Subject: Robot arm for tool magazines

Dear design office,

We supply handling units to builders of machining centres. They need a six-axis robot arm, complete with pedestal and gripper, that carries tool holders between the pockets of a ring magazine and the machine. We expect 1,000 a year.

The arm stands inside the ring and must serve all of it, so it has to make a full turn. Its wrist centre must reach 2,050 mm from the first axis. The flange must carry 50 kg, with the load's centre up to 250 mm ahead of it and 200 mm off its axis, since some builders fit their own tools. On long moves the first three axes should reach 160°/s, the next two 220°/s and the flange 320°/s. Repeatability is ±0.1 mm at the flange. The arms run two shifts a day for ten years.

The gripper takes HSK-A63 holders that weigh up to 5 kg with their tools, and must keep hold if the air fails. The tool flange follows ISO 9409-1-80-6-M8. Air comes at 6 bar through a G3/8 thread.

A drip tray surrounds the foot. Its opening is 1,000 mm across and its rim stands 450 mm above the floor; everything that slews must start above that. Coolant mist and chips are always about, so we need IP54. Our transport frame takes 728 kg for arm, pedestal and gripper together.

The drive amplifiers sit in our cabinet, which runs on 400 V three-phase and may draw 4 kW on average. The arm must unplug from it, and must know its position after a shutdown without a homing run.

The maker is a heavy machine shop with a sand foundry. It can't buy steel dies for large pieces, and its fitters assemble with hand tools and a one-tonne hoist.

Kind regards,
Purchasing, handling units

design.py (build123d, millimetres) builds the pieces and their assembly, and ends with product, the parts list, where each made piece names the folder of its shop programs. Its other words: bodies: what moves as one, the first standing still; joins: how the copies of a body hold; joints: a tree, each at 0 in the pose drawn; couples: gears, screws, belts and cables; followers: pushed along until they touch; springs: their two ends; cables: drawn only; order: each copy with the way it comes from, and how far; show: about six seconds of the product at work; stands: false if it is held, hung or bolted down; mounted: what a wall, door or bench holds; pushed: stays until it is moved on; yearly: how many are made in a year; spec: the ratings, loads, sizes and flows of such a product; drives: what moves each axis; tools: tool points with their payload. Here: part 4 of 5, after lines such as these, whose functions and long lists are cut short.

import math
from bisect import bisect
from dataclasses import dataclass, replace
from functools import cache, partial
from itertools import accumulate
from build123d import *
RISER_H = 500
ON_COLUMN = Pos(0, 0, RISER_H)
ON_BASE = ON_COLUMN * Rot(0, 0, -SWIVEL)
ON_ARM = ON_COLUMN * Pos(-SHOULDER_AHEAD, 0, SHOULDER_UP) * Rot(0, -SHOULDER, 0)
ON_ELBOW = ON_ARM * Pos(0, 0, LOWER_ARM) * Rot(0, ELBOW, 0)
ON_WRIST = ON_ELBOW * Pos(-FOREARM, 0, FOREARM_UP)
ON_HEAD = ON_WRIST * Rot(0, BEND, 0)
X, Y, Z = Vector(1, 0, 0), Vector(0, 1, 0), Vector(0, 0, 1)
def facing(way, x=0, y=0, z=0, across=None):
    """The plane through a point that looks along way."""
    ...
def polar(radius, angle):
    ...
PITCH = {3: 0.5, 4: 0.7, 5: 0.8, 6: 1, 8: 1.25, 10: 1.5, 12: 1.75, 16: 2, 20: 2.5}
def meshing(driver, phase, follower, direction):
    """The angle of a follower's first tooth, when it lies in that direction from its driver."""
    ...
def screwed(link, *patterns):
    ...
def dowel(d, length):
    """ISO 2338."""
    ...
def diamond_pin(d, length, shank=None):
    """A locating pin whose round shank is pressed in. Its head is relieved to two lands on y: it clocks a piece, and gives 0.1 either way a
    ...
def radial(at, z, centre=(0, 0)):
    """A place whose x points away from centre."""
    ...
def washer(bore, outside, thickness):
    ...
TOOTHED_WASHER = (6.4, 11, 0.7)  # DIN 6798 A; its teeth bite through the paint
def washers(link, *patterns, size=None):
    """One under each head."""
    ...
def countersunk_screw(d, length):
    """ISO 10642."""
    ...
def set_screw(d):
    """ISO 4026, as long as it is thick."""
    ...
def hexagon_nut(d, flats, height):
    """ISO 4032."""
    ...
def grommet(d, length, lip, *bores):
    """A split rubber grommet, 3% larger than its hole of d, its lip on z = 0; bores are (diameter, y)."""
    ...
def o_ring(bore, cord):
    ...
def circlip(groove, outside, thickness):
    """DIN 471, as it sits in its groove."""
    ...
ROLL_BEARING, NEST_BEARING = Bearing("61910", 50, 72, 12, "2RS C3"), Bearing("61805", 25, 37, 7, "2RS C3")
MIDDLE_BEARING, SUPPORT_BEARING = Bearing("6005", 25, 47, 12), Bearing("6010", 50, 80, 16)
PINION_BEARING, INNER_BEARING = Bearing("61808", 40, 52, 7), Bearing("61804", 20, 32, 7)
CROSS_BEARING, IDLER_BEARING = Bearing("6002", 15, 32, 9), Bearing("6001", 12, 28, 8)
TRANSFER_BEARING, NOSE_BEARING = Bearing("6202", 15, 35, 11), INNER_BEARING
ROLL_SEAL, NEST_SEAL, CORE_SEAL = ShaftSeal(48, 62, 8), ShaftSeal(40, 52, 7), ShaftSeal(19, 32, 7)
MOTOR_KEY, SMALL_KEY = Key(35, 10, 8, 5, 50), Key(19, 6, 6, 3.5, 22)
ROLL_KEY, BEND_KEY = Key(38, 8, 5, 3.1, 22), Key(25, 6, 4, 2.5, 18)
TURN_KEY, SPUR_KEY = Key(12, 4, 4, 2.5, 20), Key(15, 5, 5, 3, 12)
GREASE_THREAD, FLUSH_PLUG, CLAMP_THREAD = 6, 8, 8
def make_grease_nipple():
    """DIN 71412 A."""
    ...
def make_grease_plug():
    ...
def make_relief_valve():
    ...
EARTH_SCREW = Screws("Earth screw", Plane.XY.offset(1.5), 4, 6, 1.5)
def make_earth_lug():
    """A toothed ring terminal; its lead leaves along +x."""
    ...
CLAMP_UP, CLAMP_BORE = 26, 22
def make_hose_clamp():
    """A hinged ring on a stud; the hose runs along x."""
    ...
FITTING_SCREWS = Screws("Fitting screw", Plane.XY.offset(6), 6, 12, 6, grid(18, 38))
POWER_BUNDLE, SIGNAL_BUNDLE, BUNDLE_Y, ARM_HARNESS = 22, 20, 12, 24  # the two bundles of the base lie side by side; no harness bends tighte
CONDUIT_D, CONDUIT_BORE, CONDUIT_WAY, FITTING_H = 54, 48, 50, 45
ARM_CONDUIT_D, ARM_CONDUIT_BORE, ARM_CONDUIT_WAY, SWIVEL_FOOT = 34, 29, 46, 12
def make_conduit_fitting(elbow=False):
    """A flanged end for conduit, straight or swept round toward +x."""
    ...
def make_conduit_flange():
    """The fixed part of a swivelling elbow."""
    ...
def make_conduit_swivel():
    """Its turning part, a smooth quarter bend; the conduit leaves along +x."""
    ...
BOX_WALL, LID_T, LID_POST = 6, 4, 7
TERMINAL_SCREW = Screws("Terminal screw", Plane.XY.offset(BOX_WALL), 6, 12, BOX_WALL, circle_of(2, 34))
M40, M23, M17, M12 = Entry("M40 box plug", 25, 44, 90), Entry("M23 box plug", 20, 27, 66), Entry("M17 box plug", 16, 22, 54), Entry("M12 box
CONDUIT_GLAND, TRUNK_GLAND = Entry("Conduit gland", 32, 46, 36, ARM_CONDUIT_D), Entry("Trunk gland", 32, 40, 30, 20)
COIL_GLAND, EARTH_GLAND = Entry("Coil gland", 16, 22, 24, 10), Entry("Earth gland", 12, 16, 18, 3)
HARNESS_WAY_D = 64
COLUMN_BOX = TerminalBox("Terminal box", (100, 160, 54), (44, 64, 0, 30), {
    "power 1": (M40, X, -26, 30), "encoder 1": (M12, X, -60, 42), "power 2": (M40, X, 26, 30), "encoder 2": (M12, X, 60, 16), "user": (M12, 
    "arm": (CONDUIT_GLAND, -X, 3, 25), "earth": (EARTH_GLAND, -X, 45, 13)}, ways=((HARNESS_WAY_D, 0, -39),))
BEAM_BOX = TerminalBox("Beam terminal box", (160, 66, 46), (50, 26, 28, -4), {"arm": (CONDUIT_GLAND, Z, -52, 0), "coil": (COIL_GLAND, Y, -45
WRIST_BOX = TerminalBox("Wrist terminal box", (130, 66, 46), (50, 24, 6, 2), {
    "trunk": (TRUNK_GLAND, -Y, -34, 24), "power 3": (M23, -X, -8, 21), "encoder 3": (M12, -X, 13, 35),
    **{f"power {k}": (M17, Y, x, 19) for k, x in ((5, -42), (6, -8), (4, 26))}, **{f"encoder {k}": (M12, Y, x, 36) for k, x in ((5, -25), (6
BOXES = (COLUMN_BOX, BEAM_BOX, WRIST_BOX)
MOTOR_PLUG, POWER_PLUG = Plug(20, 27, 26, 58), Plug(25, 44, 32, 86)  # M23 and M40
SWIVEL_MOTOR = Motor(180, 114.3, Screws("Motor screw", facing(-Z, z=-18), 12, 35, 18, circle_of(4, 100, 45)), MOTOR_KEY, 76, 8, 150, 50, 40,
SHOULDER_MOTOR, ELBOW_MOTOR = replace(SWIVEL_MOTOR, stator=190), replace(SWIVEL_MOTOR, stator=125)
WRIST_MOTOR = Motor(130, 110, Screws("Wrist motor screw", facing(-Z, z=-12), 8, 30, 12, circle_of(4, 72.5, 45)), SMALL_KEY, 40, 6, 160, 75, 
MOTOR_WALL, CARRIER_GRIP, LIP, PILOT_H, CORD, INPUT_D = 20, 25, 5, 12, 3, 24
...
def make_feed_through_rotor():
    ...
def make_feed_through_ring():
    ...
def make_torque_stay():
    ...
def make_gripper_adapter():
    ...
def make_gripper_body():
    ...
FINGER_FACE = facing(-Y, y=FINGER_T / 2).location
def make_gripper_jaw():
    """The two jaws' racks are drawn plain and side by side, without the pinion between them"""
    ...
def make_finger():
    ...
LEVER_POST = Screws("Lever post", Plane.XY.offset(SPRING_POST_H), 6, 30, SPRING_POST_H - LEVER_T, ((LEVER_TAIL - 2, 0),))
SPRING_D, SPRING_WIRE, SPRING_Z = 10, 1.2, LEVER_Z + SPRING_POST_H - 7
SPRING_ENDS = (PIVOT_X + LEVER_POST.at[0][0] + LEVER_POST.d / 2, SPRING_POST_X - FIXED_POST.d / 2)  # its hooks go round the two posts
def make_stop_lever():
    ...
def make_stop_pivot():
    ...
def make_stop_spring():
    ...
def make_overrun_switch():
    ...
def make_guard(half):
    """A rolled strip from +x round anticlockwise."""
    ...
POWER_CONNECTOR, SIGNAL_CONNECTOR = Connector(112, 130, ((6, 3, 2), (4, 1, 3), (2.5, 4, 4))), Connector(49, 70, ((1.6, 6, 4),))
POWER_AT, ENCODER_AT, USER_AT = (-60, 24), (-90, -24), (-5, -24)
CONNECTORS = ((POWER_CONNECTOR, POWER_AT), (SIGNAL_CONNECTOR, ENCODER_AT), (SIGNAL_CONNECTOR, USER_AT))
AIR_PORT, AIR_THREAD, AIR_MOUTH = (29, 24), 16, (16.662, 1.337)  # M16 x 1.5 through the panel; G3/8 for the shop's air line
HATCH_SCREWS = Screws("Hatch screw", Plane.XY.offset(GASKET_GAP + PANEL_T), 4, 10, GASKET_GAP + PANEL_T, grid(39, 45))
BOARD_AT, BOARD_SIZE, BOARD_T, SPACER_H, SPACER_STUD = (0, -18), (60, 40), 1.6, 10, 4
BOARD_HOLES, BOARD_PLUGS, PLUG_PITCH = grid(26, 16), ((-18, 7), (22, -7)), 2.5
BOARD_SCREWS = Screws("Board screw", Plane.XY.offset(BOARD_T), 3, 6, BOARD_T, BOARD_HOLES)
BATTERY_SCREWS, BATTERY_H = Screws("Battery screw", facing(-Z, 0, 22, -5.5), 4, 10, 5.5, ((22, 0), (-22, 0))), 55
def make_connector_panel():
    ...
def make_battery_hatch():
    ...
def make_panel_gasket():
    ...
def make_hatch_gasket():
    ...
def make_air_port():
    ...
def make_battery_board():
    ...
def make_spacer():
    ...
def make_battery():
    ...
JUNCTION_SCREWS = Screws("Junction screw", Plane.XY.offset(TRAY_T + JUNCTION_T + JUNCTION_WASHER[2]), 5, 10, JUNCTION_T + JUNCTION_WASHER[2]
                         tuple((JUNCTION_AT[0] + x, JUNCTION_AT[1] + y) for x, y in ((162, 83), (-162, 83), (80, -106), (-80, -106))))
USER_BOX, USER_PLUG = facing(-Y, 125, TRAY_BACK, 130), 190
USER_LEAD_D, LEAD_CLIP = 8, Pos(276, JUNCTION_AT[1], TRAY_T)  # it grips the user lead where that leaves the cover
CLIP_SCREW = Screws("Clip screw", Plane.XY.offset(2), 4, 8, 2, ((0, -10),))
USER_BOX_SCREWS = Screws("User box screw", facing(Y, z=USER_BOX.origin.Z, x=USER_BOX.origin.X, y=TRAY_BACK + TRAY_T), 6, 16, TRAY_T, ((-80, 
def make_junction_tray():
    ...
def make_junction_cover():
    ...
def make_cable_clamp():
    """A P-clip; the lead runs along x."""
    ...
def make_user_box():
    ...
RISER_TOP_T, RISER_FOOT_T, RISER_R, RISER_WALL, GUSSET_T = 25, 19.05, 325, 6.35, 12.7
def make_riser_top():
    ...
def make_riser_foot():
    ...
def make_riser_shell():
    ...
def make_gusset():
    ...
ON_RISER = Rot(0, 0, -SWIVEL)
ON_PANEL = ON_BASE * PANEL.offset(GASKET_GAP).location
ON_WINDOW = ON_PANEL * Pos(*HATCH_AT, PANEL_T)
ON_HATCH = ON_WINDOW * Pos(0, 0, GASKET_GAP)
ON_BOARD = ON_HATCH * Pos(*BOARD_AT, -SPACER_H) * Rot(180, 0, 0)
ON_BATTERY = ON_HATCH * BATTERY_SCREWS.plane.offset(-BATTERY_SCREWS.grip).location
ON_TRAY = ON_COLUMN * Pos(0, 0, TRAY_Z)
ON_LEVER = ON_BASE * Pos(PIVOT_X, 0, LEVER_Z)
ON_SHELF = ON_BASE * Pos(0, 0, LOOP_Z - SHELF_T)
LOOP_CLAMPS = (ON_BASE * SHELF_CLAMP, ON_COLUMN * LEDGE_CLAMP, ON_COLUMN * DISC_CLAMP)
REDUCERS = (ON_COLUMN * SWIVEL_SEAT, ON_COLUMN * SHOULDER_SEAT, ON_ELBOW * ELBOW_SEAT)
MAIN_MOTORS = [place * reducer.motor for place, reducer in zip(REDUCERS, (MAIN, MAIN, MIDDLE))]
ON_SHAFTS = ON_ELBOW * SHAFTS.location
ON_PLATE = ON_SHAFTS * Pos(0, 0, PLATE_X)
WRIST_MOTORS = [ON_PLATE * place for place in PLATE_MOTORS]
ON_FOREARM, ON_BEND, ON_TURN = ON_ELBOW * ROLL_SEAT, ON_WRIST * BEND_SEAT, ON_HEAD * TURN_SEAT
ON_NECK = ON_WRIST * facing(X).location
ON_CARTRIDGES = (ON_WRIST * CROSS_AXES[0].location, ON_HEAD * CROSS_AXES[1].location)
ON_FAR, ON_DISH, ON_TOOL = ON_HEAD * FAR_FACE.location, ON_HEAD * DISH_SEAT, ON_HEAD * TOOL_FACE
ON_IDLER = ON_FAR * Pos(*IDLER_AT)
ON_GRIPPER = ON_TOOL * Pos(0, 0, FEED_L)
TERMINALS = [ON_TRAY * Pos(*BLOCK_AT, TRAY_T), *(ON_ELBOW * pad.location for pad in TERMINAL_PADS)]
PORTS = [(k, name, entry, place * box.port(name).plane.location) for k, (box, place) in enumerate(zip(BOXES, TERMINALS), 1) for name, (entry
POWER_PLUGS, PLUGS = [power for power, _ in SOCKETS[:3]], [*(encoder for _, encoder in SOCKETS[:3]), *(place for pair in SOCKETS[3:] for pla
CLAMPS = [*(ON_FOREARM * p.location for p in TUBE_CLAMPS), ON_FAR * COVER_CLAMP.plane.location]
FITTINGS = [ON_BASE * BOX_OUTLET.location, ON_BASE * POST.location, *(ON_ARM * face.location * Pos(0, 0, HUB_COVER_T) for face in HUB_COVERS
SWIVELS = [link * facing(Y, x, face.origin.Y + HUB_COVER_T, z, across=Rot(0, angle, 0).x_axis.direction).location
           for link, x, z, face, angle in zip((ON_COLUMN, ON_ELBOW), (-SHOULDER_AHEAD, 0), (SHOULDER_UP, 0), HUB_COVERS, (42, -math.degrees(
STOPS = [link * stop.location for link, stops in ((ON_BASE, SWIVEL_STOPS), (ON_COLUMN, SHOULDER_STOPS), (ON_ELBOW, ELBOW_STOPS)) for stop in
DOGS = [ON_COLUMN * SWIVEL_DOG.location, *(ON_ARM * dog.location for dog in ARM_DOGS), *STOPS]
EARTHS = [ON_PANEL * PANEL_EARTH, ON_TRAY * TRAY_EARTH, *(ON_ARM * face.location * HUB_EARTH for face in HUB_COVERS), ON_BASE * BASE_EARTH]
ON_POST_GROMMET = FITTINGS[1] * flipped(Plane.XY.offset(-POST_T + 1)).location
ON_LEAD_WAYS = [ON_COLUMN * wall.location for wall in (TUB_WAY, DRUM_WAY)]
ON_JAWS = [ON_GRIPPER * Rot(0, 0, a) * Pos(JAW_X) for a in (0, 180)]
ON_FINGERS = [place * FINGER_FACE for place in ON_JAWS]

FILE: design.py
# Every gear stands in mesh: a wheel's tooth points along the line of centres, into a gap of its mate
TRANSFER_WAYS = (90, -90)
TRANSFER_TURNS = [meshing(WHEEL, 0, TRANSFER, direction) for direction in TRANSFER_WAYS]
ON_TRANSFER_PINS = [ON_SHAFTS * Pos(*at) for at in TRANSFER_AT]
ON_TRANSFERS = [place * Pos(0, 0, mate.start) for place, mate in zip(ON_TRANSFER_PINS, (ROLL_TEETH, BEND_TEETH))]
ON_PINIONS = [ON_SHAFTS * Pos(*polar(MOTOR_STEP, direction)) * Rot(0, 0, meshing(TRANSFER, turn, PINION, direction)) for direction, turn in zip(TRANSFER_WAYS, TRANSFER_TURNS)]
ON_ROTORS = [place * Pos(0, 0, MOTOR_X) * Rot(180, 0, 0) for place in (*ON_PINIONS, ON_SHAFTS)]
IDLER_WAY = math.degrees(math.atan2(IDLER_AT[1], IDLER_AT[0]))
IDLER_TURN = meshing(SPUR, 0, IDLER, IDLER_WAY)
ON_CROSS = (ON_HEAD * CROSS_AXES[0].location, ON_CARTRIDGES[1] * Rot(0, 0, meshing(IDLER, IDLER_TURN, SPUR, -IDLER_WAY)))
ON_CROSS_WHEELS = [place * Rot(0, 0, 180 / TURN_MITRE.count) for place in ON_CARTRIDGES]
ON_BEND_INPUT = ON_WRIST * facing(-Y).location * Rot(0, 0, 180 / BEND_MITRE.count)
ON_TURN_INPUT = ON_HEAD * facing(-X, CROSS_X).location

if __name__ == "__main__":
    rings = lambda bearing, inner, places: [place * bearing.ring(inner) for place in places]
    entries = lambda kind: [place * entry.shape() for *_, entry, place in PORTS if entry == kind]
    at_z = lambda place, heights: [place * Pos(0, 0, z) for z in heights]
    main_case, main_carrier, main_disc, main_crank, main_bearing, main_input = MAIN.make_case(), MAIN.make_carrier(), MAIN.make_disc(), MAIN.make_crank(), MAIN.make_main_bearing(), MAIN.make_input_gear()
    wrist_stator, wrist_brake, wrist_encoder, wrist_rotor = WRIST_MOTOR.make_stator(), WRIST_MOTOR.make_brake(), WRIST_MOTOR.make_encoder(), WRIST_MOTOR.make_rotor()
    plug, stop_dog, cross_wheel, spur_gear, transfer_gear = MOTOR_PLUG.shape(), make_stop_dog(), make_cross_wheel(), make_spur_gear(), make_transfer_gear()
    grease_ways = [*(ways.moved(place).places() for place, ways in zip(REDUCERS, (MAIN_GREASE, MAIN_GREASE, ELBOW_GREASE))), PLATE_GREASE.moved(ON_PLATE).places(), GEAR_COVER_GREASE.moved(ON_FAR).places()]
    flush_plugs = [*(ON_WRIST * hole.plane.offset(-0.5).location for hole in BODY_GREASE), *(ON_HEAD * p * Pos(0, 0, -5) for p in HEAD_PLUGS.places()),
                   *(ON_ARM * hole.plane.offset(-1.5).location for hole in ARM_THREADS)]
    nests, pinion_bearings, inner_bearings = at_z(ON_SHAFTS, NEST_X), at_z(ON_NECK, PINION_X), at_z(ON_NECK, INNER_X)
    nose_bearings = [place * Pos(0, 0, NOSE_BEARING_X) for place in ON_PINIONS]
    cross_bearings = [p for place in ON_CARTRIDGES for p in at_z(place, CROSS_Y)]
    roll_bearing, middle_bearing = at_z(ON_SHAFTS, [ROLL_BEARING_X]), at_z(ON_FOREARM, [0])
    support_bearing, idler_bearing = at_z(ON_CARTRIDGES[0], [SUPPORT_Y]), at_z(ON_IDLER, [IDLER_UP + 2])
    assembly = Compound(children=[
        ON_RISER * make_riser_foot(),  # Riser foot-1
        ON_RISER * Pos(0, 0, RISER_FOOT_T) * make_riser_shell(),  # Riser shell-1
        ON_RISER * Pos(0, 0, RISER_H - RISER_TOP_T) * make_riser_top(),  # Riser top-1
        *[ON_RISER * Rot(0, 0, 45 + 90 * k) * Pos(RISER_R, GUSSET_T / 2, RISER_FOOT_T) * Plane.XZ.location * make_gusset() for k in range(4)],  # Gusset
        ON_BASE * make_base(),  # Base-1
        ON_BASE * Pos(*FOOT_DOWELS.at[0], -FOOT_DOWEL_SUNK) * dowel(*FOOT_DOWEL),  # Foot dowel-1
        ON_BASE * radial(FOOT_DOWELS.at[1], -FOOT_DOWEL_SUNK) * diamond_pin(*FOOT_DOWEL, FOOT_DOWEL_SUNK),  # Foot diamond pin-1
        *washers(ON_BASE, FOOT_SCREWS),  # Foot washer
        *screwed(ON_BASE, FOOT_SCREWS),  # Foot screw
        ON_BASE * Pos(0, 0, GUARD_Z) * Rot(0, 0, GUARD_STARTS[0]) * make_guard(0),  # Notched guard-1
        ON_BASE * Pos(0, 0, GUARD_Z) * Rot(0, 0, GUARD_STARTS[1]) * make_guard(1),  # Plain guard-1
        *screwed(ON_BASE, *GUARD_SCREWS),  # Guard screw
        *washers(ON_BASE, *GUARD_SCREWS, size=TOOTHED_WASHER),  # Guard washer
        *[ON_BASE * Pos(*p, DECK_Z) * make_shelf_post() for p in SHELF_SCREWS.at],  # Shelf post
        ON_SHELF * make_harness_shelf(),  # Harness shelf-1
        *[ON_SHELF * place * countersunk_screw(SHELF_SCREWS.d, SHELF_SCREWS.length) for place in SHELF_SCREWS.places()],  # Shelf screw
        *[place * make_loop_clamp() for place in LOOP_CLAMPS],  # Loop clamp
        *[*screwed(ON_BASE, SHELF_CLAMP_SCREWS), *screwed(ON_COLUMN, LEDGE_CLAMP_SCREWS)],  # Loop clamp screw
        *screwed(ON_COLUMN, DISC_CLAMP_SCREWS),  # Disc clamp screw
        ON_BASE * PANEL.location * make_panel_gasket(),  # Panel gasket-1
        ON_PANEL * make_connector_panel(),  # Connector panel-1
        *screwed(ON_BASE, PANEL_SCREWS),  # Panel screw
        ON_PANEL * Pos(*POWER_AT, PANEL_T) * POWER_CONNECTOR.shape(),  # Power connector-1
        *[ON_PANEL * Pos(*at, PANEL_T) * SIGNAL_CONNECTOR.shape() for at in (ENCODER_AT, USER_AT)],  # Signal connector
        *[screw for kind, at in CONNECTORS for screw in screwed(ON_PANEL * Pos(*at, PANEL_T), kind.screws)],  # Connector screw
        ON_PANEL * Pos(*AIR_PORT, PANEL_T) * make_air_port(),  # Air port-1
        ON_PANEL * Pos(*AIR_PORT, -8) * Rot(0, 0, 30) * hexagon_nut(AIR_THREAD, 24, 8),  # Air nut-1
        *[place * make_earth_lug() for place in EARTHS],  # Earth lug
        *[screw for place in EARTHS for screw in screwed(place, EARTH_SCREW)],  # Earth screw
        ON_WINDOW * make_hatch_gasket(),  # Hatch gasket-1
        ON_HATCH * make_battery_hatch(),  # Battery hatch-1
        *screwed(ON_WINDOW, HATCH_SCREWS),  # Hatch screw
        ON_BOARD * make_battery_board(),  # Battery board-1
        *[ON_BOARD * Pos(*p, -SPACER_H) * make_spacer() for p in BOARD_HOLES],  # Spacer
        *screwed(ON_BOARD, BOARD_SCREWS),  # Board screw
        ON_BATTERY * make_battery(),  # Battery-1
        *screwed(ON_HATCH, BATTERY_SCREWS),  # Battery screw
        FITTINGS[0] * make_conduit_fitting(),  # Conduit end-1
        FITTINGS[1] * make_conduit_fitting(elbow=True),  # Conduit elbow-1
        *[place * make_conduit_flange() for place in FITTINGS[2:]],  # Conduit flange
        *[place * make_conduit_swivel() for place in SWIVELS],  # Conduit swivel
        ON_POST_GROMMET * grommet(CONDUIT_WAY, 14, 4, (POWER_BUNDLE, BUNDLE_Y), (SIGNAL_BUNDLE, -BUNDLE_Y)),  # Harness grip-1
        ON_TRAY * Pos(*HARNESS_WAY, TRAY_T + BOX_WALL) * grommet(HARNESS_WAY_D, TRAY_T + BOX_WALL + 2, 1.5, (HARNESS_WAY_D - 6, 0)),  # Tray grommet-1
        *[place * grommet(LEAD_WAY_D, 26, 3, (LEAD_WAY_D - 4, 0)) for place in ON_LEAD_WAYS],  # Lead grommet
        ON_BASE * SWITCH_WAY.location * grommet(SWITCH_WAY_D, 14, 3, (5, 0)),  # Switch grommet-1
        *[screw for place in FITTINGS for screw in screwed(place, FITTING_SCREWS)],  # Fitting screw
        ON_LEVER * make_stop_lever(),  # Stop lever-1
        ON_LEVER * make_stop_pivot(),  # Stop pivot-1
        ON_BASE * facing(X, SPRING_ENDS[0], 0, SPRING_Z).location * make_stop_spring(),  # Stop spring-1
        *screwed(ON_LEVER, LEVER_POST),  # Lever post
        *screwed(ON_BASE, FIXED_POST),  # Spring post
        *[link * post.tapped().places()[0] * hexagon_nut(post.d, 10, 5.2) for link, post in ((ON_LEVER, LEVER_POST), (ON_BASE, FIXED_POST))],  # Post nut
        ON_BASE * SWITCH_SEAT.places()[0] * make_overrun_switch(),  # Overrun switch-1
        *[place * make_buffer() for place in STOPS],  # Buffer
        *[place * stop_dog for place in DOGS],  # Stop dog
        *[screw for place in DOGS for screw in screwed(place, DOG_SCREW)],  # Dog screw
        ON_COLUMN * make_column(),  # Column-1
        *[place * main_case for place in REDUCERS[:2]],  # Main reducer case
        *[place * main_carrier for place in REDUCERS[:2]],  # Main reducer carrier
        *[place * Pos(0, 0, MAIN.levels[k]) * main_bearing for place in REDUCERS[:2] for k in (1, 4)],  # Main reducer bearing
        *[place * Pos(0, 0, MAIN.levels[k]) * main_disc for place in REDUCERS[:2] for k in (2, 3)],  # Main reducer disc
        *[place * Pos(*p) * main_crank for place in REDUCERS[:2] for p in MAIN.cranks],  # Main reducer crank
        *[place * main_input for place in REDUCERS[:2]],  # Main input gear
        *[screw for place in REDUCERS[:2] for screw in screwed(place, MAIN.case_screws)],  # Case screw
        *[screw for place in REDUCERS[:2] for screw in screwed(place, MAIN.carrier_screws)],  # Carrier screw
        *[ring for place in REDUCERS[:2] for ring in washers(place, MAIN.carrier_screws)],  # Carrier washer
        *[place * Pos(*reducer.dowel_hole.at[0], -reducer.dowel_hole.depth) * diamond_pin(*CARRIER_DOWEL) for place, reducer in zip(REDUCERS, (MAIN, MAIN, MIDDLE))],  # Carrier dowel
        *[screw for place, reducer in zip(REDUCERS, (MAIN, MAIN, MIDDLE)) for screw in screwed(place, reducer.input_screw)],  # Input screw
        *[place * Pos(0, 0, MAIN.seat_z - PILOT_H - CORD / 2) * o_ring(*MAIN.case_seal) for place in REDUCERS[:2]],  # Case seal
        *[place * Pos(0, 0, -0.3 * CORD) * o_ring(*MAIN.carrier_seal) for place in REDUCERS[:2]],  # Carrier seal
        REDUCERS[2] * MIDDLE.make_case(),  # Elbow reducer case-1
        REDUCERS[2] * MIDDLE.make_carrier(),  # Elbow reducer carrier-1
        *[REDUCERS[2] * Pos(0, 0, MIDDLE.levels[k]) * MIDDLE.make_main_bearing() for k in (1, 4)],  # Elbow reducer bearing
        *[REDUCERS[2] * Pos(0, 0, MIDDLE.levels[k]) * MIDDLE.make_disc() for k in (2, 3)],  # Elbow reducer disc
        *[REDUCERS[2] * Pos(*p) * MIDDLE.make_crank() for p in MIDDLE.cranks],  # Elbow reducer crank
        REDUCERS[2] * MIDDLE.make_input_gear(),  # Elbow input gear-1
        *screwed(REDUCERS[2], MIDDLE.case_screws),  # Elbow case screw
        *screwed(REDUCERS[2], MIDDLE.carrier_screws),  # Elbow carrier screw
        *washers(REDUCERS[2], MIDDLE.carrier_screws),  # Elbow carrier washer
        ON_ELBOW * facing(Y, y=ELBOW_FLOOR_Y - 8).location * INPUT_SEAL.shape(),  # Input seal-1
        REDUCERS[2] * Pos(0, 0, MIDDLE.seat_z - PILOT_H - CORD / 2) * o_ring(*MIDDLE.case_seal),  # Elbow case seal-1
        REDUCERS[2] * Pos(0, 0, -0.3 * CORD) * o_ring(*MIDDLE.carrier_seal),  # Elbow carrier seal-1
        MAIN_MOTORS[0] * SWIVEL_MOTOR.make_stator(),  # Swivel stator-1
        MAIN_MOTORS[0] * SWIVEL_MOTOR.make_rotor(),  # Swivel rotor-1
        MAIN_MOTORS[0] * SWIVEL_MOTOR.make_brake(),  # Swivel brake-1
        MAIN_MOTORS[0] * SWIVEL_MOTOR.make_encoder(),  # Swivel encoder-1
        MAIN_MOTORS[1] * SHOULDER_MOTOR.make_stator(),  # Shoulder stator-1
        MAIN_MOTORS[1] * SHOULDER_MOTOR.make_rotor(),  # Shoulder rotor-1
        MAIN_MOTORS[1] * SHOULDER_MOTOR.make_brake(),  # Shoulder brake-1
        MAIN_MOTORS[1] * SHOULDER_MOTOR.make_encoder(),  # Shoulder encoder-1
        MAIN_MOTORS[2] * ELBOW_MOTOR.make_stator(),  # Elbow stator-1
        MAIN_MOTORS[2] * ELBOW_MOTOR.make_rotor(),  # Elbow rotor-1
        MAIN_MOTORS[2] * ELBOW_MOTOR.make_brake(),  # Elbow brake-1
        MAIN_MOTORS[2] * ELBOW_MOTOR.make_encoder(),  # Elbow encoder-1
        *[place * MOTOR_KEY.shape(SWIVEL_MOTOR.key_middle) for place in MAIN_MOTORS],  # Motor key
        *[place * Pos(0, 0, SWIVEL_MOTOR.seal_z) * o_ring(*SWIVEL_MOTOR.seal) for place in MAIN_MOTORS],  # Motor seal
        *[screw for place in MAIN_MOTORS for screw in screwed(place, SWIVEL_MOTOR.screws)],  # Motor screw
        *[place * plug for place in PLUGS],  # Motor plug
        *[place * POWER_PLUG.shape() for place in POWER_PLUGS],  # Power plug
        *[way[0] * make_grease_nipple() for way in grease_ways],  # Grease nipple
        *[way[1] * make_grease_plug() for way in grease_ways],  # Grease plug
        ON_PLATE * PLATE_VENT.places()[0] * make_relief_valve(),  # Relief valve-1
        *[place * set_screw(FLUSH_PLUG) for place in flush_plugs],  # Flush plug
        ON_TRAY * make_junction_tray(),  # Junction tray-1
        *screwed(ON_COLUMN, TRAY_SCREWS),  # Tray screw
        ON_TRAY * Pos(0, 0, TRAY_T) * make_junction_cover(),  # Junction cover-1
        *washers(ON_TRAY, JUNCTION_SCREWS),  # Junction washer
        *screwed(ON_TRAY, JUNCTION_SCREWS),  # Junction screw
        TERMINALS[0] * COLUMN_BOX.make_box(),  # Terminal box-1
        TERMINALS[0] * COLUMN_BOX.make_lid(),  # Terminal box lid-1
        TERMINALS[1] * BEAM_BOX.make_box(),  # Beam terminal box-1
        TERMINALS[1] * BEAM_BOX.make_lid(),  # Beam terminal box lid-1
        TERMINALS[2] * WRIST_BOX.make_box(),  # Wrist terminal box-1
        TERMINALS[2] * WRIST_BOX.make_lid(),  # Wrist terminal box lid-1
        *[screw for box, place in zip(BOXES, TERMINALS) for screw in screwed(place, box.screws)],  # Terminal screw
        *[screw for box, place in zip(BOXES, TERMINALS) for screw in screwed(place, box.lid_screws)],  # Lid screw
        *entries(M40),  # M40 box plug
        *entries(M23),  # M23 box plug
        *entries(M17),  # M17 box plug
        *entries(M12),  # M12 box plug
        *entries(CONDUIT_GLAND),  # Conduit gland
        *entries(TRUNK_GLAND),  # Trunk gland
        *entries(COIL_GLAND),  # Coil gland
        *entries(EARTH_GLAND),  # Earth gland
        ON_TRAY * LEAD_CLIP * make_cable_clamp(),  # Cable clamp-1
        *screwed(ON_TRAY * LEAD_CLIP, CLIP_SCREW),  # Clip screw
        ON_TRAY * USER_BOX.location * make_user_box(),  # User box-1
        *screwed(ON_TRAY, USER_BOX_SCREWS),  # User box screw
        ON_ARM * make_lower_arm(),  # Lower arm-1
        ON_ARM * ARM_PAD.location * make_arm_clamp(),  # Arm clamp-1
        *screwed(ON_ARM, ARM_CLAMP_SCREWS),  # Arm clamp screw
        *[ON_ARM * face.location * make_hub_cover() for face in HUB_COVERS],  # Hub cover
        *[screw for face in HUB_COVERS for screw in screwed(ON_ARM * face.location, HUB_COVER_SCREWS)],  # Hub cover screw
        ON_ELBOW * make_elbow_housing(),  # Elbow housing-1
        ON_ELBOW * PEEP.location * grommet(PEEP_D, 9, PEEP_LIP),  # Inspection cap-1
        ON_PLATE * make_motor_plate(),  # Motor plate-1
        ON_PLATE * Pos(*PLATE_DOWELS[0], -PLATE_DOWEL[1] / 2) * dowel(*PLATE_DOWEL),  # Plate dowel-1
        ON_PLATE * radial(PLATE_DOWELS[1], -PLATE_DOWEL[1] / 2) * diamond_pin(*PLATE_DOWEL),  # Plate diamond pin-1
        *screwed(ON_ELBOW, PLATE_SCREWS),  # Plate screw
        *[place * wrist_stator for place in WRIST_MOTORS],  # Wrist stator
        *[place * wrist_rotor for place in ON_ROTORS],  # Wrist rotor
        *[place * wrist_brake for place in WRIST_MOTORS],  # Wrist brake
        *[place * wrist_encoder for place in WRIST_MOTORS],  # Wrist encoder
        *[place * SMALL_KEY.shape(WRIST_MOTOR.key_middle) for place in ON_ROTORS],  # Wrist motor key
        *[place * Pos(0, 0, WRIST_MOTOR.seal_z) * o_ring(*WRIST_MOTOR.seal) for place in WRIST_MOTORS],  # Wrist motor seal
        *[screw for place in WRIST_MOTORS for screw in screwed(place, WRIST_MOTOR.screws)],  # Wrist motor screw
        ON_PINIONS[0] * make_pinion(ROLL_TEETH),  # Roll pinion-1
        ON_PINIONS[1] * make_pinion(BEND_TEETH),  # Bend pinion-1
        *[screw for place in ON_PINIONS for screw in screwed(place, PINION_SCREW)],  # Pinion screw
        *rings(NOSE_BEARING, True, nose_bearings),  # Pinion bearing inner
        *rings(NOSE_BEARING, False, nose_bearings),  # Pinion bearing outer
        ON_TRANSFER_PINS[0] * make_transfer_pin(ROLL_TEETH),  # Roll transfer pin-1
        ON_TRANSFER_PINS[1] * make_transfer_pin(BEND_TEETH),  # Bend transfer pin-1
        *[place * Rot(0, 0, turn) * transfer_gear for place, turn in zip(ON_TRANSFERS, TRANSFER_TURNS)],  # Transfer gear
        *rings(TRANSFER_BEARING, True, ON_TRANSFERS),  # Transfer bearing inner
        *rings(TRANSFER_BEARING, False, ON_TRANSFERS),  # Transfer bearing outer
        *[ring for place, screw in zip(ON_TRANSFERS, TRANSFER_SCREWS) for ring in washers(place, screw, size=TRANSFER_WASHER)],  # Transfer washer
        *screwed(ON_TRANSFERS[0], TRANSFER_SCREWS[0]),  # Roll transfer screw
        *screwed(ON_TRANSFERS[1], TRANSFER_SCREWS[1]),  # Bend transfer screw
        ON_SHAFTS * make_roll_wheel(),  # Roll wheel-1
        ON_SHAFTS * make_bend_wheel(),  # Bend wheel-1
        ON_SHAFTS * make_coupling(),  # Coupling-1
        ON_SHAFTS * Pos(0, 0, ROLL_SEAL_X) * ROLL_SEAL.shape(),  # Roll seal-1
        *[place * NEST_SEAL.shape() for place in (*at_z(ON_SHAFTS, NEST_SEAL_X), ON_NECK * facing(-Z, z=MITRE_SEAL_X).location)],  # Nest seal
        ON_NECK * facing(-Z, z=CORE_SEAL_X).location * CORE_SEAL.shape(),  # Core seal-1
        ON_SHAFTS * make_shaft(ROLL_SHAFT, ROLL_STOCK, ROLL_STEPS, ROLL_KEY, ROLL_KEYS),  # Roll shaft-1
        ON_SHAFTS * make_shaft(BEND_SHAFT, BEND_STOCK, BEND_STEPS, BEND_KEY, BEND_KEYS),  # Bend shaft-1
        ON_SHAFTS * make_shaft(TURN_SHAFT, TURN_STOCK, TURN_STEPS, TURN_KEY, TURN_KEYS),  # Turn shaft-1
        *[place * ROLL_KEY.shape() for place in at_z(ON_SHAFTS, ROLL_KEYS)],  # Roll key
        *[place * BEND_KEY.shape() for place in at_z(ON_SHAFTS, BEND_KEYS)],  # Bend key
        *[place * TURN_KEY.shape() for place in at_z(ON_SHAFTS, TURN_KEYS)],  # Turn key
        *[place * GUIDE_BUSH.shape() for place in at_z(ON_SHAFTS, GUIDE_X)],  # Guide bush
        *rings(ROLL_BEARING, True, roll_bearing),  # Roll bearing inner
        *rings(ROLL_BEARING, False, roll_bearing),  # Roll bearing outer

        *rings(NEST_BEARING, True, nests),  # Nest bearing inner
        *rings(NEST_BEARING, False, nests),  # Nest bearing outer
        ON_FOREARM * make_roll_case(),  # Roll reducer case-1
        ON_FOREARM * make_roll_carrier(),  # Roll reducer carrier-1
        ON_FOREARM * make_roll_input(),  # Roll reducer input-1
        *screwed(ON_FOREARM, ROLL_CASE_SCREWS),  # Roll case screw
        *screwed(ON_FOREARM, ROLL_CARRIER_SCREWS),  # Roll carrier screw
        ON_FOREARM * make_forearm(),  # Forearm-1
        *rings(MIDDLE_BEARING, True, middle_bearing),  # Middle bearing inner
        *rings(MIDDLE_BEARING, False, middle_bearing),  # Middle bearing outer
        *[place * make_hose_clamp() for place in CLAMPS],  # Hose clamp
        ON_WRIST * make_wrist_body(),  # Wrist body-1
        *screwed(ON_FOREARM, WRIST_SCREWS),  # Wrist screw
        ON_NECK * make_bearing_sleeve(),  # Bearing sleeve-1
        ON_NECK * Pos(0, 0, SLEEVE_X) * make_shim(BEARING_SLEEVE, SLEEVE_HOLES),  # Sleeve shim-1
        *[place * washer(*CORE_SHIM) for place in at_z(ON_NECK, CORE_SHIM_X)],  # Core shim
        *screwed(ON_WRIST, SLEEVE_SCREWS),  # Sleeve screw
        ON_NECK * make_bend_mitre(),  # Bend mitre-1
        ON_SHAFTS * make_spline_sleeve(),  # Spline sleeve-1
        ON_NECK * make_turn_mitre(),  # Turn mitre-1
        *rings(PINION_BEARING, True, pinion_bearings),  # Mitre bearing inner
        *rings(PINION_BEARING, False, pinion_bearings),  # Mitre bearing outer
        *rings(INNER_BEARING, True, inner_bearings),  # Core bearing inner
        *rings(INNER_BEARING, False, inner_bearings),  # Core bearing outer
        ON_NECK * Pos(0, 0, PINION_CLIP_X) * circlip(*CLIPS[40]),  # Mitre circlip-1
        ON_NECK * Pos(0, 0, INNER_CLIP_X) * circlip(*CLIPS[20]),  # Core circlip-1
        ON_HEAD * BEND_SEAT * make_bend_case(),  # Bend reducer case-1
        ON_HEAD * BEND_SEAT * make_bend_cap(),  # Bend reducer cap-1
        ON_BEND * make_bend_carrier(),  # Bend reducer carrier-1
        ON_BEND_INPUT * make_bend_input(),  # Bend reducer input-1
        *screwed(ON_BEND, BEND_CARRIER_SCREWS),  # Bend carrier screw
        ON_HEAD * make_swinging_housing(),  # Swinging housing-1
        ON_DISH * make_dished_cover(),  # Dished cover-1
        *screwed(ON_HEAD, BEND_CASE_SCREWS),  # Bend case screw
        ON_CARTRIDGES[0] * make_cartridge(CARTRIDGE, CARTRIDGE_SCREWS),  # Cartridge-1
        ON_CARTRIDGES[1] * make_cartridge(FRONT_CARTRIDGE, FRONT_SCREWS),  # Front cartridge-1
        *[place * Pos(0, 0, y) * make_shim(CARTRIDGE, CARTRIDGE_SCREWS.clear()) for place, y in zip(ON_CARTRIDGES, (BODY_FAR, FRONT_FLANGE_Y))],  # Cartridge shim
        *screwed(ON_CARTRIDGES[0], CARTRIDGE_SCREWS),  # Cartridge screw
        *screwed(ON_CARTRIDGES[1], FRONT_SCREWS),  # Front cartridge screw
        *rings(SUPPORT_BEARING, True, support_bearing),  # Support bearing inner
        *rings(SUPPORT_BEARING, False, support_bearing),  # Support bearing outer
        *[place * make_cross_shaft() for place in ON_CROSS],  # Cross shaft
        *[place * cross_wheel for place in ON_CROSS_WHEELS],  # Cross wheel
        *rings(CROSS_BEARING, True, cross_bearings),  # Cross bearing inner
        *rings(CROSS_BEARING, False, cross_bearings),  # Cross bearing outer
        *[place * Pos(0, 0, FORK_FAR) * spur_gear for place in ON_CROSS],  # Spur gear
        *[place * Pos(0, 0, FORK_FAR + SPUR.end / 2) * SPUR_KEY.shape() for place in ON_CROSS],  # Spur key
        *[place * Pos(0, 0, FORK_FAR + SPUR.end) * circlip(*CLIPS[15]) for place in ON_CROSS],  # Spur circlip
        *[place * Pos(0, 0, WHEEL_Y[0] - 1) * circlip(*CLIPS[12]) for place in ON_CROSS],  # Wheel circlip
        ON_IDLER * make_idler_pin(),  # Idler pin-1
        ON_IDLER * Pos(0, 0, IDLER_UP) * Rot(0, 0, IDLER_TURN) * make_idler(),  # Idler-1
        *rings(IDLER_BEARING, True, idler_bearing),  # Idler bearing inner
        *rings(IDLER_BEARING, False, idler_bearing),  # Idler bearing outer
        ON_IDLER * Pos(0, 0, IDLER_TOP) * washer(*IDLER_WASHER),  # Idler washer-1
        *screwed(ON_IDLER, IDLER_SCREW),  # Idler screw
        ON_FAR * make_gear_cover(),  # Gear cover-1
        *screwed(ON_FAR, GEAR_COVER_SCREWS),  # Gear cover screw
        ON_TURN * make_turn_case(),  # Turn reducer case-1
        ON_TURN * make_turn_carrier(),  # Turn reducer carrier-1
        ON_TURN_INPUT * make_turn_input(),  # Turn reducer input-1
        *screwed(ON_TURN, TURN_CASE_SCREWS),  # Turn case screw
        ON_TOOL * make_tool_flange(),  # Tool flange-1
        *screwed(ON_TOOL, FLANGE_SCREWS),  # Flange screw
        ON_TURN * radial(FLANGE_DOWEL.at[0], -PLATE_DOWEL[1] / 2) * diamond_pin(*PLATE_DOWEL),  # Flange dowel-1
        *[place * radial(TOOL_DOWEL.at[0], -PLATE_DOWEL[1] / 2) * diamond_pin(*PLATE_DOWEL) for place in (ON_TOOL, ON_GRIPPER)],  # Tool dowel
        ON_TOOL * make_feed_through_rotor(),  # Feed rotor-1
        ON_TOOL * make_feed_through_ring(),  # Feed ring-1
        ON_FAR * Pos(0, 0, GEAR_COVER_H) * make_torque_stay(),  # Torque stay-1
        *screwed(ON_FAR, STAY_SCREWS),  # Stay screw
        ON_GRIPPER * make_gripper_adapter(),  # Gripper adapter-1
        *screwed(ON_GRIPPER, ADAPTER_SCREWS),  # Adapter screw
        ON_GRIPPER * make_gripper_body(),  # Gripper body-1
        *screwed(ON_GRIPPER, GRIPPER_SCREWS),  # Gripper screw
        *[place * make_gripper_jaw() for place in ON_JAWS],  # Gripper jaw
        *[place * Pos(*FINGER_DOWELS.at[0], -PLATE_DOWEL[1] / 2) * dowel(*PLATE_DOWEL) for place in ON_FINGERS],  # Finger dowel
        *[place * radial(FINGER_DOWELS.at[1], -PLATE_DOWEL[1] / 2, FINGER_DOWELS.at[0]) * diamond_pin(*PLATE_DOWEL) for place in ON_FINGERS],  # Finger diamond pin
        *[place * make_finger() for place in ON_FINGERS],  # Finger
        *[screw for place in ON_FINGERS for screw in screwed(place, FINGER_SCREWS)],  # Finger screw
    ])


# ---------------------------------------------------------------- the product

BLUE, BLACK, GREY = "#2f66cc paint", "#1b1c1e paint", "#3a3f44 paint"
IRON, ALLOY, BAR, MILD, TOUGH, GEAR_STEEL, STAINLESS = "cast iron", "aluminium A356", "aluminium 6061-T6", "mild steel S235", "steel C45", "case-hardening steel 16MnCr5", "stainless steel 304"
# The foundry delivers the A356 castings heat-treated to T6. Covers and flanges of grease rooms without an O-ring are joined with liquid sealant


def many(name, last, first=1):
    return [f"{name}-{k}" for k in range(first, last + 1)]


def each(k, *names):
    return [f"{name}-{k}" for name in names]


def nth(k, name, count):
    """The k-th set of count copies."""
    return many(name, k * count, (k - 1) * count + 1)


def point(place, x=0, y=0, z=0):
    return [round(v, 3) for v in (place * Pos(x, y, z)).position]


def way(place, direction=Z):
    return [round(v, 6) for v in (place * Pos(direction)).position - place.position]


def made(material, finish, *names):
    return {name: {"folder": name.lower().replace(" ", "_"), "material": material, "finish": finish} for name in names}


def bought(title, finish, grams, threads=(), material="steel"):
    return {"bought": title, "finish": finish, "material": material, "grams": grams, **({"threads": list(threads)} if threads else {})}


def unit(title, parts):
    return {name: bought(title, *rest) for name, rest in parts.items()}


def stud(d, length, pitch=None, start=0):
    return [{"male": True, "d": d, "pitch": pitch or PITCH[d], "from": [0, 0, start], "to": [0, 0, -length]}]


def nut(d, pitch, start, end):
    return [{"male": False, "d": d, "pitch": pitch, "from": [0, 0, start], "to": [0, 0, end]}]


def servo(name, title, top, motor, kg):
    sockets = [thread for hole in motor.sockets() for thread in hole.threads()]
    return unit(f"AC servo motor 400 V {title} at 1500 rpm, {top} rpm at most, with 24 V brake and safety-rated absolute encoder", {
        f"{name} stator": (BLACK, 560 * kg, sockets), f"{name} rotor": ("steel", 260 * kg, motor.end_hole().threads()), f"{name} brake": (BLACK, 150 * kg), f"{name} encoder": (BLACK, 30 * kg)})


def cycloidal(name, title, reducer, kg, input_grams):
    return unit(f"cycloidal reducer {title}, ratio {reducer.ratio}", {
        f"{name} reducer case": ("blackened steel", 330 * kg), f"{name} reducer carrier": ("steel", 360 * kg, reducer.carrier_screws.tapped().threads()), f"{name} reducer bearing": ("steel", 40 * kg),
        f"{name} reducer disc": ("steel", 70 * kg), f"{name} reducer crank": ("steel", 22 * kg), f"{name} input gear": ("steel", input_grams)})


BEARINGS = {"Roll": ROLL_BEARING, "Nest": NEST_BEARING, "Middle": MIDDLE_BEARING, "Mitre": PINION_BEARING, "Core": INNER_BEARING, "Support": SUPPORT_BEARING, "Cross": CROSS_BEARING, "Idler": IDLER_BEARING,
            "Transfer": TRANSFER_BEARING, "Pinion": NOSE_BEARING}
SHAFT_SEALS = {"Roll": ROLL_SEAL, "Nest": NEST_SEAL, "Core": CORE_SEAL}
KEYS = {"Motor": MOTOR_KEY, "Wrist motor": SMALL_KEY, "Roll": ROLL_KEY, "Bend": BEND_KEY, "Turn": TURN_KEY, "Spur": SPUR_KEY}
SEALS = {"Case": MAIN.case_seal, "Carrier": MAIN.carrier_seal, "Elbow case": MIDDLE.case_seal, "Elbow carrier": MIDDLE.carrier_seal, "Motor": SWIVEL_MOTOR.seal, "Wrist motor": WRIST_MOTOR.seal}
SCREWS = {s.name: s for s in (
    FOOT_SCREWS, GUARD_SCREWS[0], PANEL_SCREWS, POWER_CONNECTOR.screws, EARTH_SCREW, HATCH_SCREWS, BATTERY_SCREWS, BOARD_SCREWS, FITTING_SCREWS, DOG_SCREW, LEVER_POST, FIXED_POST, MAIN.case_screws, MAIN.carrier_screws, MAIN.input_screw,
    MIDDLE.case_screws, MIDDLE.carrier_screws, SWIVEL_MOTOR.screws, TRAY_SCREWS, JUNCTION_SCREWS, TERMINAL_SCREW, COLUMN_BOX.lid_screws, CLIP_SCREW, USER_BOX_SCREWS,
    HUB_COVER_SCREWS, PLATE_SCREWS, WRIST_MOTOR.screws, PINION_SCREW, ROLL_CASE_SCREWS, ROLL_CARRIER_SCREWS, WRIST_SCREWS, SLEEVE_SCREWS, BEND_CARRIER_SCREWS, BEND_CASE_SCREWS,
    CARTRIDGE_SCREWS, FRONT_SCREWS, IDLER_SCREW, GEAR_COVER_SCREWS, TURN_CASE_SCREWS, FLANGE_SCREWS, ADAPTER_SCREWS, GRIPPER_SCREWS, FINGER_SCREWS, SHELF_CLAMP_SCREWS, DISC_CLAMP_SCREWS, ARM_CLAMP_SCREWS, *TRANSFER_SCREWS, STAY_SCREWS)}
WRIST_RATIO, TURN_RATIO = 36, 50

PIECES = {
    **made(MILD, GREY, "Riser foot", "Riser shell", "Riser top", "Gusset"),
    **made(IRON, BLUE, "Base"),
    **made(ALLOY, BLUE, "Column", "Lower arm", "Elbow housing", "Motor plate", "Forearm", "Wrist body", "Swinging housing", "Gear cover"),
    **made(MILD, BLACK, "Notched guard", "Plain guard", "Connector panel", "Battery hatch", "Junction tray", "Torque stay"),
    **made(MILD, "zinc steel", "Harness shelf"),
    **made("rubber", "black rubber", "Panel gasket", "Hatch gasket"),
    **made(MILD, BLUE, "Hub cover"),
    **made(BAR, BLUE, "Dished cover"),
    **made(BAR, "aluminium", "Gripper adapter"),
    **made("ABS", "black plastic", "Junction cover"),
    **made("FR4", "green plastic", "Battery board"),
    **made("spring steel", "steel", "Stop spring"),
    **made(STAINLESS, "steel", "Sleeve shim", "Cartridge shim"),
    **made(GEAR_STEEL, "steel", "Roll pinion", "Bend pinion", "Roll wheel", "Bend wheel", "Transfer gear", "Spur gear", "Idler"),
    **made(TOUGH, "steel", "Roll shaft", "Bend shaft", "Turn shaft", "Coupling", "Bearing sleeve", "Cartridge", "Front cartridge", "Idler pin", "Roll transfer pin", "Bend transfer pin", "Tool flange"),
    **made(TOUGH, "blackened steel", "Stop lever", "Stop pivot", "Stop dog", "Finger"),
    **servo("Swivel", "4.4 kW 28.4 Nm", 4000, SWIVEL_MOTOR, 21), **servo("Shoulder", "5.5 kW 35 Nm", 4000, SHOULDER_MOTOR, 27),
    **servo("Elbow", "2.9 kW 18.6 Nm", 3000, ELBOW_MOTOR, 17), **servo("Wrist", "0.85 kW 5.39 Nm", 3000, WRIST_MOTOR, 8),
    **cycloidal("Main", "4900 Nm, tilting moment 11000 Nm", MAIN, 57, 900), **cycloidal("Elbow", "1600 Nm", MIDDLE, 26, 1100),
    **unit(f"hollow cycloidal reducer 400 Nm, ratio {WRIST_RATIO}", {"Roll reducer case": (BLUE, 2600), "Roll reducer carrier": ("steel", 4100), "Roll reducer input": ("steel", 300)}),
    **unit(f"cycloidal reducer 310 Nm with mitre input, ratio {WRIST_RATIO}", {"Bend reducer case": ("steel", 1700), "Bend reducer cap": ("steel", 300), "Bend reducer carrier": ("steel", 2800), "Bend reducer input": ("steel", 450)}),
    **unit(f"cycloidal reducer 170 Nm with mitre input, ratio {TURN_RATIO}", {
        "Turn reducer case": (BLUE, 1200), "Turn reducer carrier": ("steel", 1600, FLANGE_SCREWS.moved(TURN_SEAT.inverse() * TOOL_FACE).tapped().threads()), "Turn reducer input": ("steel", 200)}),
    **unit("mitre gearbox set m2 z28, lapped, with splined sleeve", {"Bend mitre": ("steel", 520), "Spline sleeve": ("steel", 90)}),
    **unit("mitre gearbox set m2 z18, lapped, with splined cross shaft", {"Turn mitre": ("steel", 140), "Cross wheel": ("steel", 50), "Cross shaft": ("steel", 100)}),
    **unit("rotary feed-through ISO 9409-1-80-6-M8, one air way 10 bar and six slip rings 60 V 1 A, 110 rpm", {
        "Feed rotor": ("#4a4d52 paint", 750, (), "aluminium"), "Feed ring": ("#4a4d52 paint", 400, FEED_THREAD.threads(), "aluminium")}),
    # The gripper is bought with its 5/2 valve on its side, and with a spring that keeps the grip if the air fails
    **unit(f"two-jaw parallel gripper, pneumatic cylinder with rack and pinion, 6 bar, 1000 N, {2 * JAW_STROKE} mm a jaw", {
        "Gripper body": ("#4a4d52 paint", 1100, GRIPPER_SCREWS.tapped().threads(), "aluminium"), "Gripper jaw": ("steel", 220, FINGER_SCREWS.moved(FINGER_FACE).tapped(18).threads())}),
    **{f"{name} bearing {ring}": {"bought": f"ball bearing {b.name}-{b.kind} {b.bore}x{b.outside}x{b.width}", "material": "steel", "finish": "steel"} for name, b in BEARINGS.items() for ring in ("inner", "outer")},
    **{f"{name} key": {"bought": f"parallel key DIN 6885 {k.width}x{k.height}x{k.length}", "material": "steel", "finish": "steel"} for name, k in KEYS.items()},  # those of the hollow shafts in the low form
    **{f"{name} circlip": {"bought": f"circlip DIN 471 {d}x{CLIPS[d][2]}", "material": "spring steel", "finish": "blackened steel", "flexible": True} for name, d in (("Mitre", 40), ("Core", 20), ("Spur", 15), ("Wheel", 12))},
    **{f"{name} seal": {"bought": f"ORING {bore}x{cord}"} for name, (bore, cord) in SEALS.items()},
    **{f"{name} seal": bought(f"radial shaft seal DIN 3760 {s.shaft}x{s.seat}x{s.width}", "black rubber", round(s.seat / 4), material="rubber FKM") for name, s in SHAFT_SEALS.items()},
    **{name: {"bought": f"ISO4762 M{s.d}x{s.length}", "finish": "blackened steel"} for name, s in SCREWS.items()},
    "Foot washer": {"bought": "ISO7089 M20"}, "Foot dowel": {"bought": "ISO2338 12x40"}, "Plate dowel": {"bought": "ISO2338 8x20"},
    "Finger dowel": {"bought": "ISO2338 8x20"}, "Post nut": {"bought": "ISO4032 M6"}, "Junction washer": {"bought": "ISO7089 M5"}, "Flush plug": {"bought": f"ISO4026 M{FLUSH_PLUG}x{FLUSH_PLUG}"},
    "Carrier washer": {"bought": "ISO7089 M16"}, "Elbow carrier washer": {"bought": "ISO7089 M12"},
    **{name: {"bought": f"diamond pin {d}x{length}, hardened, shank s6, head e7", "material": "steel", "finish": "steel"} for (d, length), *names in (
        (FOOT_DOWEL, "Foot diamond pin"), (CARRIER_DOWEL, "Carrier dowel"), (PLATE_DOWEL, "Plate diamond pin", "Flange dowel", "Tool dowel", "Finger diamond pin")) for name in names},
    "Shelf screw": {"bought": f"ISO10642 M{SHELF_SCREWS.d}x{SHELF_SCREWS.length}"},
    "Idler washer": bought("large washer DIN 9021 M5", "steel", 1.5), "Transfer washer": bought("thick washer DIN 7349 M8", "steel", 9), "Guard washer": bought("toothed washer DIN 6798 A M6", "blackened steel", 0.4),
    "Core shim": bought("shim washer {}x{}x{}".format(*CORE_SHIM), "steel", 0.7),
    "Guide bush": bought("sintered bronze bush, oil-soaked, ISO 2795 12x18x12", "bronze", 11, material="sintered bronze"),
    "Shelf post": bought(f"hexagon spacer M{SHELF_SCREWS.d}x{SHELF_UP}, male and female", "zinc steel", 95, stud(SHELF_SCREWS.d, SHELF_STUD) + SHELF_THREAD.threads()),
    "Loop clamp": bought(f"one-sided twin cable clamp {SIGNAL_BUNDLE} and {POWER_BUNDLE}, with M6 inserts", "black plastic", 30, LOOP_CLAMP_THREADS.threads(), "PA6"),
    "Arm clamp": bought(f"cable clamp DIN 3015 group 3, {ARM_HARNESS}, with tapped plate", "black plastic", 70, ARM_CLAMP_THREADS.threads(), "PA6"),
    "Cable clamp": bought(f"cable clamp, P-clip {USER_LEAD_D}", "black plastic", 1, material="PA6"),
    "Earth lug": bought("toothed ring terminal M4 for the earth lead", "tin", 1.5, material="copper"),
    **{name: bought(title, "black rubber", grams, material="rubber NBR") for name, title, grams in (
        ("Harness grip", f"split cable grip {CONDUIT_WAY}, for {POWER_BUNDLE} and {SIGNAL_BUNDLE}", 25), ("Tray grommet", "split grommet 64x58", 10), ("Lead grommet", "split grommet 32x28", 8), ("Switch grommet", "grommet 10x5", 2),
        ("Inspection cap", f"blanking cap {PEEP_D}", 70))},
    "Motor plug": bought("angled M23 motor socket with keyed plug, 630 V 30 A", "nickel", 130, stud(MOTOR_PLUG.thread, 8, 1.5), "zinc"),
    "Power plug": bought("angled M40 motor socket with keyed plug, 630 V 70 A", "nickel", 480, stud(POWER_PLUG.thread, 8, 1.5), "zinc"),
    "Power connector": bought("heavy-duty connector, bulkhead housing 24B with keyed modules 500 V: 6 x 70 A, 3 x 40 A, 16 x 16 A and earth", "#9a9da1 paint", 520, material="aluminium"),
    "Signal connector": bought("heavy-duty connector, bulkhead housing 6B with keyed insert, 24 x 10 A and earth", "#9a9da1 paint", 190, material="aluminium"),
    "Air port": bought("bulkhead union M16x1.5 with G3/8 socket", "brass", 60, stud(AIR_THREAD, 18, 1.5) + nut(*AIR_MOUTH, 16, 4), "brass"),
    "Air nut": bought("lock nut M16x1.5", "brass", 18, nut(AIR_THREAD, 1.5, 8, 0), "brass"),
    "Spacer": bought("hexagon spacer M3x10, male and female", "brass", 2, stud(3, SPACER_STUD) + nut(3, 0.5, SPACER_H, 3), "brass"),
    "Battery": bought("encoder battery pack, primary lithium thionyl chloride 3.6 V 5.2 Ah, with lugs and plug", "black plastic", 60, material="ABS"),
    "Conduit end": bought(f"flanged conduit end NW{CONDUIT_BORE}", "aluminium", 210, material="aluminium"),
    "Conduit elbow": bought(f"flanged conduit elbow NW{CONDUIT_BORE}", "aluminium", 300, material="aluminium"),
    **unit(f"flanged swivelling conduit elbow NW{ARM_CONDUIT_BORE}", {"Conduit flange": ("aluminium", 90, (), "aluminium"), "Conduit swivel": ("aluminium", 210, (), "aluminium")}),
    "Hose clamp": bought(f"hinged hose clamp {CLAMP_BORE} on stud M8", "black plastic", 30, stud(CLAMP_THREAD, 8), "PA6"),
    **{name: piece for box, grams in zip(BOXES, (900, 600, 480)) for name, piece in unit("die-cast terminal box {}x{}x{}, with gasketed lid, terminals 690 V and tapped entries".format(*box.size), {
        box.name: (BLACK, grams, [thread for hole in box.holes() for thread in hole.threads()], "aluminium"), f"{box.name} lid": (BLACK, grams // 6, (), "aluminium")}).items()},
    **{entry.name: bought(title, finish, grams, stud(entry.thread, BOX_WALL, 1.5), material) for entry, title, finish, grams, material in (
        (M40, "straight M40 socket with keyed plug, 630 V 70 A", "nickel", 420, "zinc"), (M23, "straight M23 socket with keyed plug, 630 V 30 A", "nickel", 120, "zinc"),
        (M17, "straight M17 socket with keyed plug, 630 V 14 A", "nickel", 65, "zinc"), (M12, "straight M12 socket with keyed plug, eight poles, shielded", "nickel", 30, "zinc"),
        (CONDUIT_GLAND, f"conduit gland NW{ARM_CONDUIT_BORE}, M32x1.5", "black plastic", 35, "PA6"), (TRUNK_GLAND, "cable gland M32x1.5", "black plastic", 30, "PA6"),
        (COIL_GLAND, "cable gland M16x1.5", "black plastic", 8, "PA6"), (EARTH_GLAND, "cable gland M12x1.5", "black plastic", 4, "PA6"))},
    "User box": bought("user signal box 24 V IP65, with plug", "#8d9aa8 paint", 900, USER_BOX_SCREWS.moved(USER_BOX.location.inverse()).tapped().threads(), "aluminium"),
    "Overrun switch": bought("inductive switch M8x1 with lock nut, 2 mm, 24 V, two-wire", "nickel", 30, stud(SWITCH_SEAT.d, 20, SWITCH_SEAT.fine), "brass"),
    "Buffer": bought(f"buffer sleeve {DOG_D}x{BUFFER_D}, polyurethane 95 Shore A", "black rubber", 50, material="rubber"),
    "Input seal": bought("radial shaft seal DIN 3760 24x40x7", "black rubber", 8, material="rubber NBR"),
    "Grease nipple": bought("grease nipple DIN 71412 A M6", "zinc steel", 4, stud(GREASE_THREAD, 6)),
    "Relief valve": bought("grease relief valve M6, 0.2 bar", "zinc steel", 5, stud(GREASE_THREAD, 6)),
    "Grease plug": bought("screw plug M6", "zinc steel", 3, stud(GREASE_THREAD, 6)),
}


def housing(name, k=1):
    return each(k, f"{name} stator", f"{name} brake", f"{name} encoder")


def carrier(name, k=1):
    return [f"{name} reducer carrier-{k}", *nth(k, f"{name} reducer disc", 2), *nth(k, f"{name} reducer crank", 3)]


def case(name, k=1):
    return [f"{name} reducer case-{k}", *nth(k, f"{name} reducer bearing", 2)]


def screws(name, k=1):
    return nth(k, name, len(SCREWS[name].at))


def pins(name, k=1):
    """A round pin that locates, and a diamond pin that clocks."""
    return each(k, f"{name} dowel", f"{name} diamond pin")


def grease(k):
    return each(k, "Grease nipple", "Grease plug")


def stops(k):
    """The two fixed stops of axis k."""
    return [*nth(k, "Buffer", 2), *many("Stop dog", 2 * k + 3, 2 * k + 2), *many("Dog screw", 2 * k + 3, 2 * k + 2)]


def earth(k):
    return each(k, "Earth lug", "Earth screw")


def ported(k):
    """The plugs and glands of box k, with their places."""
    return {f"{entry.name}-{[port[2] for port in PORTS[:n]].count(entry)}": place for n, (box, _, entry, place) in enumerate(PORTS, 1) if box == k}


def boxed(k):
    name = BOXES[k - 1].name
    return [*each(1, name, f"{name} lid"), *screws("Terminal screw", k), *screws("Lid screw", k), *ported(k)]


BODIES = {
    "base": ["Base-1"],
    "stop lever": each(1, "Stop lever", "Lever post", "Post nut"),
    "column": ["Column-1", *case("Main"), *case("Main", 2), *many("Case screw", 32), *many("Case seal", 2), *housing("Swivel"), *housing("Shoulder"), *many("Motor seal", 2), *many("Motor screw", 8), *many("Motor plug", 2), *many("Power plug", 2),
               *grease(1), *grease(2), *each(1, "Stop dog", "Dog screw", "Junction tray", "Junction cover", "User box", "Tray grommet", "Cable clamp", "Clip screw"), *stops(2), *earth(2),
               *many("Lead grommet", 2), *many("Loop clamp", 3, 2), *screws("Loop clamp screw", 2), *screws("Disc clamp screw"), *many("Junction washer", 4),
               *screws("Tray screw"), *screws("Junction screw"), *boxed(1), *screws("User box screw")],
    "swivel rotor": each(1, "Swivel rotor", "Motor key", "Main input gear", "Input screw"),
    "shoulder rotor": ["Shoulder rotor-1", *each(2, "Motor key", "Main input gear", "Input screw")],
    "lower arm": ["Lower arm-1", *carrier("Main", 2), *screws("Carrier screw", 2), "Carrier seal-2", *carrier("Elbow"), *screws("Elbow carrier screw"), "Elbow carrier seal-1", *many("Stop dog", 3, 2), *many("Dog screw", 3, 2),
                  *grease(3), *many("Hub cover", 2), *many("Hub cover screw", 12), *many("Conduit flange", 2), *many("Fitting screw", 16, 9), *earth(3), *earth(4),
                  *nth(2, "Carrier washer", 12), *many("Elbow carrier washer", 12), *many("Carrier dowel", 3, 2), "Arm clamp-1", *screws("Arm clamp screw"), *nth(3, "Flush plug", 2)],
    "lower conduit": ["Conduit swivel-1"],
    "upper conduit": ["Conduit swivel-2"],
    "elbow housing": ["Elbow housing-1", *case("Elbow"), *screws("Elbow case screw"), *housing("Elbow"), "Motor seal-3", *screws("Motor screw", 3), *many("Motor plug", 9, 3), "Power plug-3", *grease(4), *stops(3),
                      *each(1, "Elbow case seal", "Input seal", "Motor plate", "Roll bearing outer", "Roll reducer case"), *pins("Plate"), *screws("Plate screw"), *screws("Roll case screw"),
                      *(copy for k in (1, 2, 3) for copy in housing("Wrist", k)), *many("Wrist motor seal", 3), *many("Wrist motor screw", 12), *boxed(2), *boxed(3),
                      *each(1, "Roll transfer pin", "Bend transfer pin", "Roll transfer screw", "Bend transfer screw", "Roll seal", "Relief valve", "Inspection cap"),
                      *(copy for k in (1, 2) for copy in each(k, "Transfer bearing inner", "Transfer washer", "Pinion bearing outer"))],
    **{name: each(k, "Transfer gear", "Transfer bearing outer") for k, name in ((1, "roll transfer"), (2, "bend transfer"))},

    "elbow rotor": [*each(1, "Elbow rotor", "Elbow input gear"), *each(3, "Motor key", "Input screw")],
    "roll rotor": each(1, "Wrist rotor", "Wrist motor key", "Roll pinion", "Pinion screw", "Pinion bearing inner"),
    "roll shaft": [*each(1, "Roll shaft", "Roll wheel", "Roll bearing inner", "Nest bearing outer", "Nest seal", "Roll reducer input"), *many("Roll key", 2)],
    "bend rotor": [*each(2, "Wrist rotor", "Wrist motor key", "Pinion screw", "Pinion bearing inner"), "Bend pinion-1"],
    "bend shaft": [*each(1, "Bend shaft", "Bend wheel", "Nest bearing inner", "Middle bearing inner", "Spline sleeve"), "Nest bearing outer-2", "Nest seal-2", *many("Bend key", 2), *many("Guide bush", 4)],
    "forearm": [*each(1, "Forearm", "Roll reducer carrier", "Middle bearing outer", "Wrist body", "Bearing sleeve", "Bend reducer carrier", "Cartridge", "Support bearing inner", "Sleeve shim", "Cartridge shim"), "Nest seal-3",
                *screws("Roll carrier screw"), *many("Hose clamp", 2),
                *screws("Wrist screw"), *screws("Sleeve screw"), *screws("Bend carrier screw"), *screws("Cartridge screw"), *many("Mitre bearing outer", 2), *many("Cross bearing outer", 2), *nth(1, "Flush plug", 2)],
    "bend mitre": ["Bend mitre-1", "Mitre circlip-1", "Core seal-1", *many("Mitre bearing inner", 2), *many("Core bearing outer", 2)],
    "bend input": ["Bend reducer input-1"],
    "turn shaft": [*each(1, "Turn shaft", "Coupling", "Turn mitre", "Core circlip"), *each(3, "Wrist rotor", "Wrist motor key"), "Nest bearing inner-2", *many("Turn key", 2), *many("Core bearing inner", 2), *many("Core shim", 2)],
    "cross wheel": ["Cross wheel-1"],
    "swinging housing": [*each(1, "Swinging housing", "Bend reducer case", "Bend reducer cap", "Dished cover", "Support bearing outer", "Idler pin", "Idler bearing inner", "Gear cover", "Turn reducer case"), "Front cartridge-1", "Cartridge shim-2", "Hose clamp-3", *grease(5),
                         *screws("Bend case screw"), *screws("Front cartridge screw"), *screws("Gear cover screw"), *screws("Turn case screw"), *nth(2, "Cross bearing outer", 2),
                         *each(1, "Idler washer", "Idler screw", "Feed ring", "Torque stay"), *screws("Stay screw"), *nth(2, "Flush plug", 2)],
    "first cross shaft": [*each(1, "Cross shaft", "Spur gear", "Spur key", "Spur circlip", "Wheel circlip"), *nth(1, "Cross bearing inner", 2)],
    "idler": ["Idler-1", "Idler bearing outer-1"],
    "second cross shaft": [*each(2, "Cross shaft", "Spur gear", "Spur key", "Spur circlip", "Wheel circlip", "Cross wheel"), *nth(2, "Cross bearing inner", 2)],
    "turn input": ["Turn reducer input-1"],
    "tool": [*each(1, "Tool flange", "Turn reducer carrier", "Feed rotor", "Gripper adapter", "Gripper body", "Flange dowel"), *many("Tool dowel", 2), *screws("Flange screw"), *screws("Adapter screw"), *screws("Gripper screw")],
    **{name: [*each(k, "Gripper jaw", "Finger"), *screws("Finger screw", k), *pins("Finger", k)] for k, name in ((1, "first jaw"), (2, "second jaw"))},
}
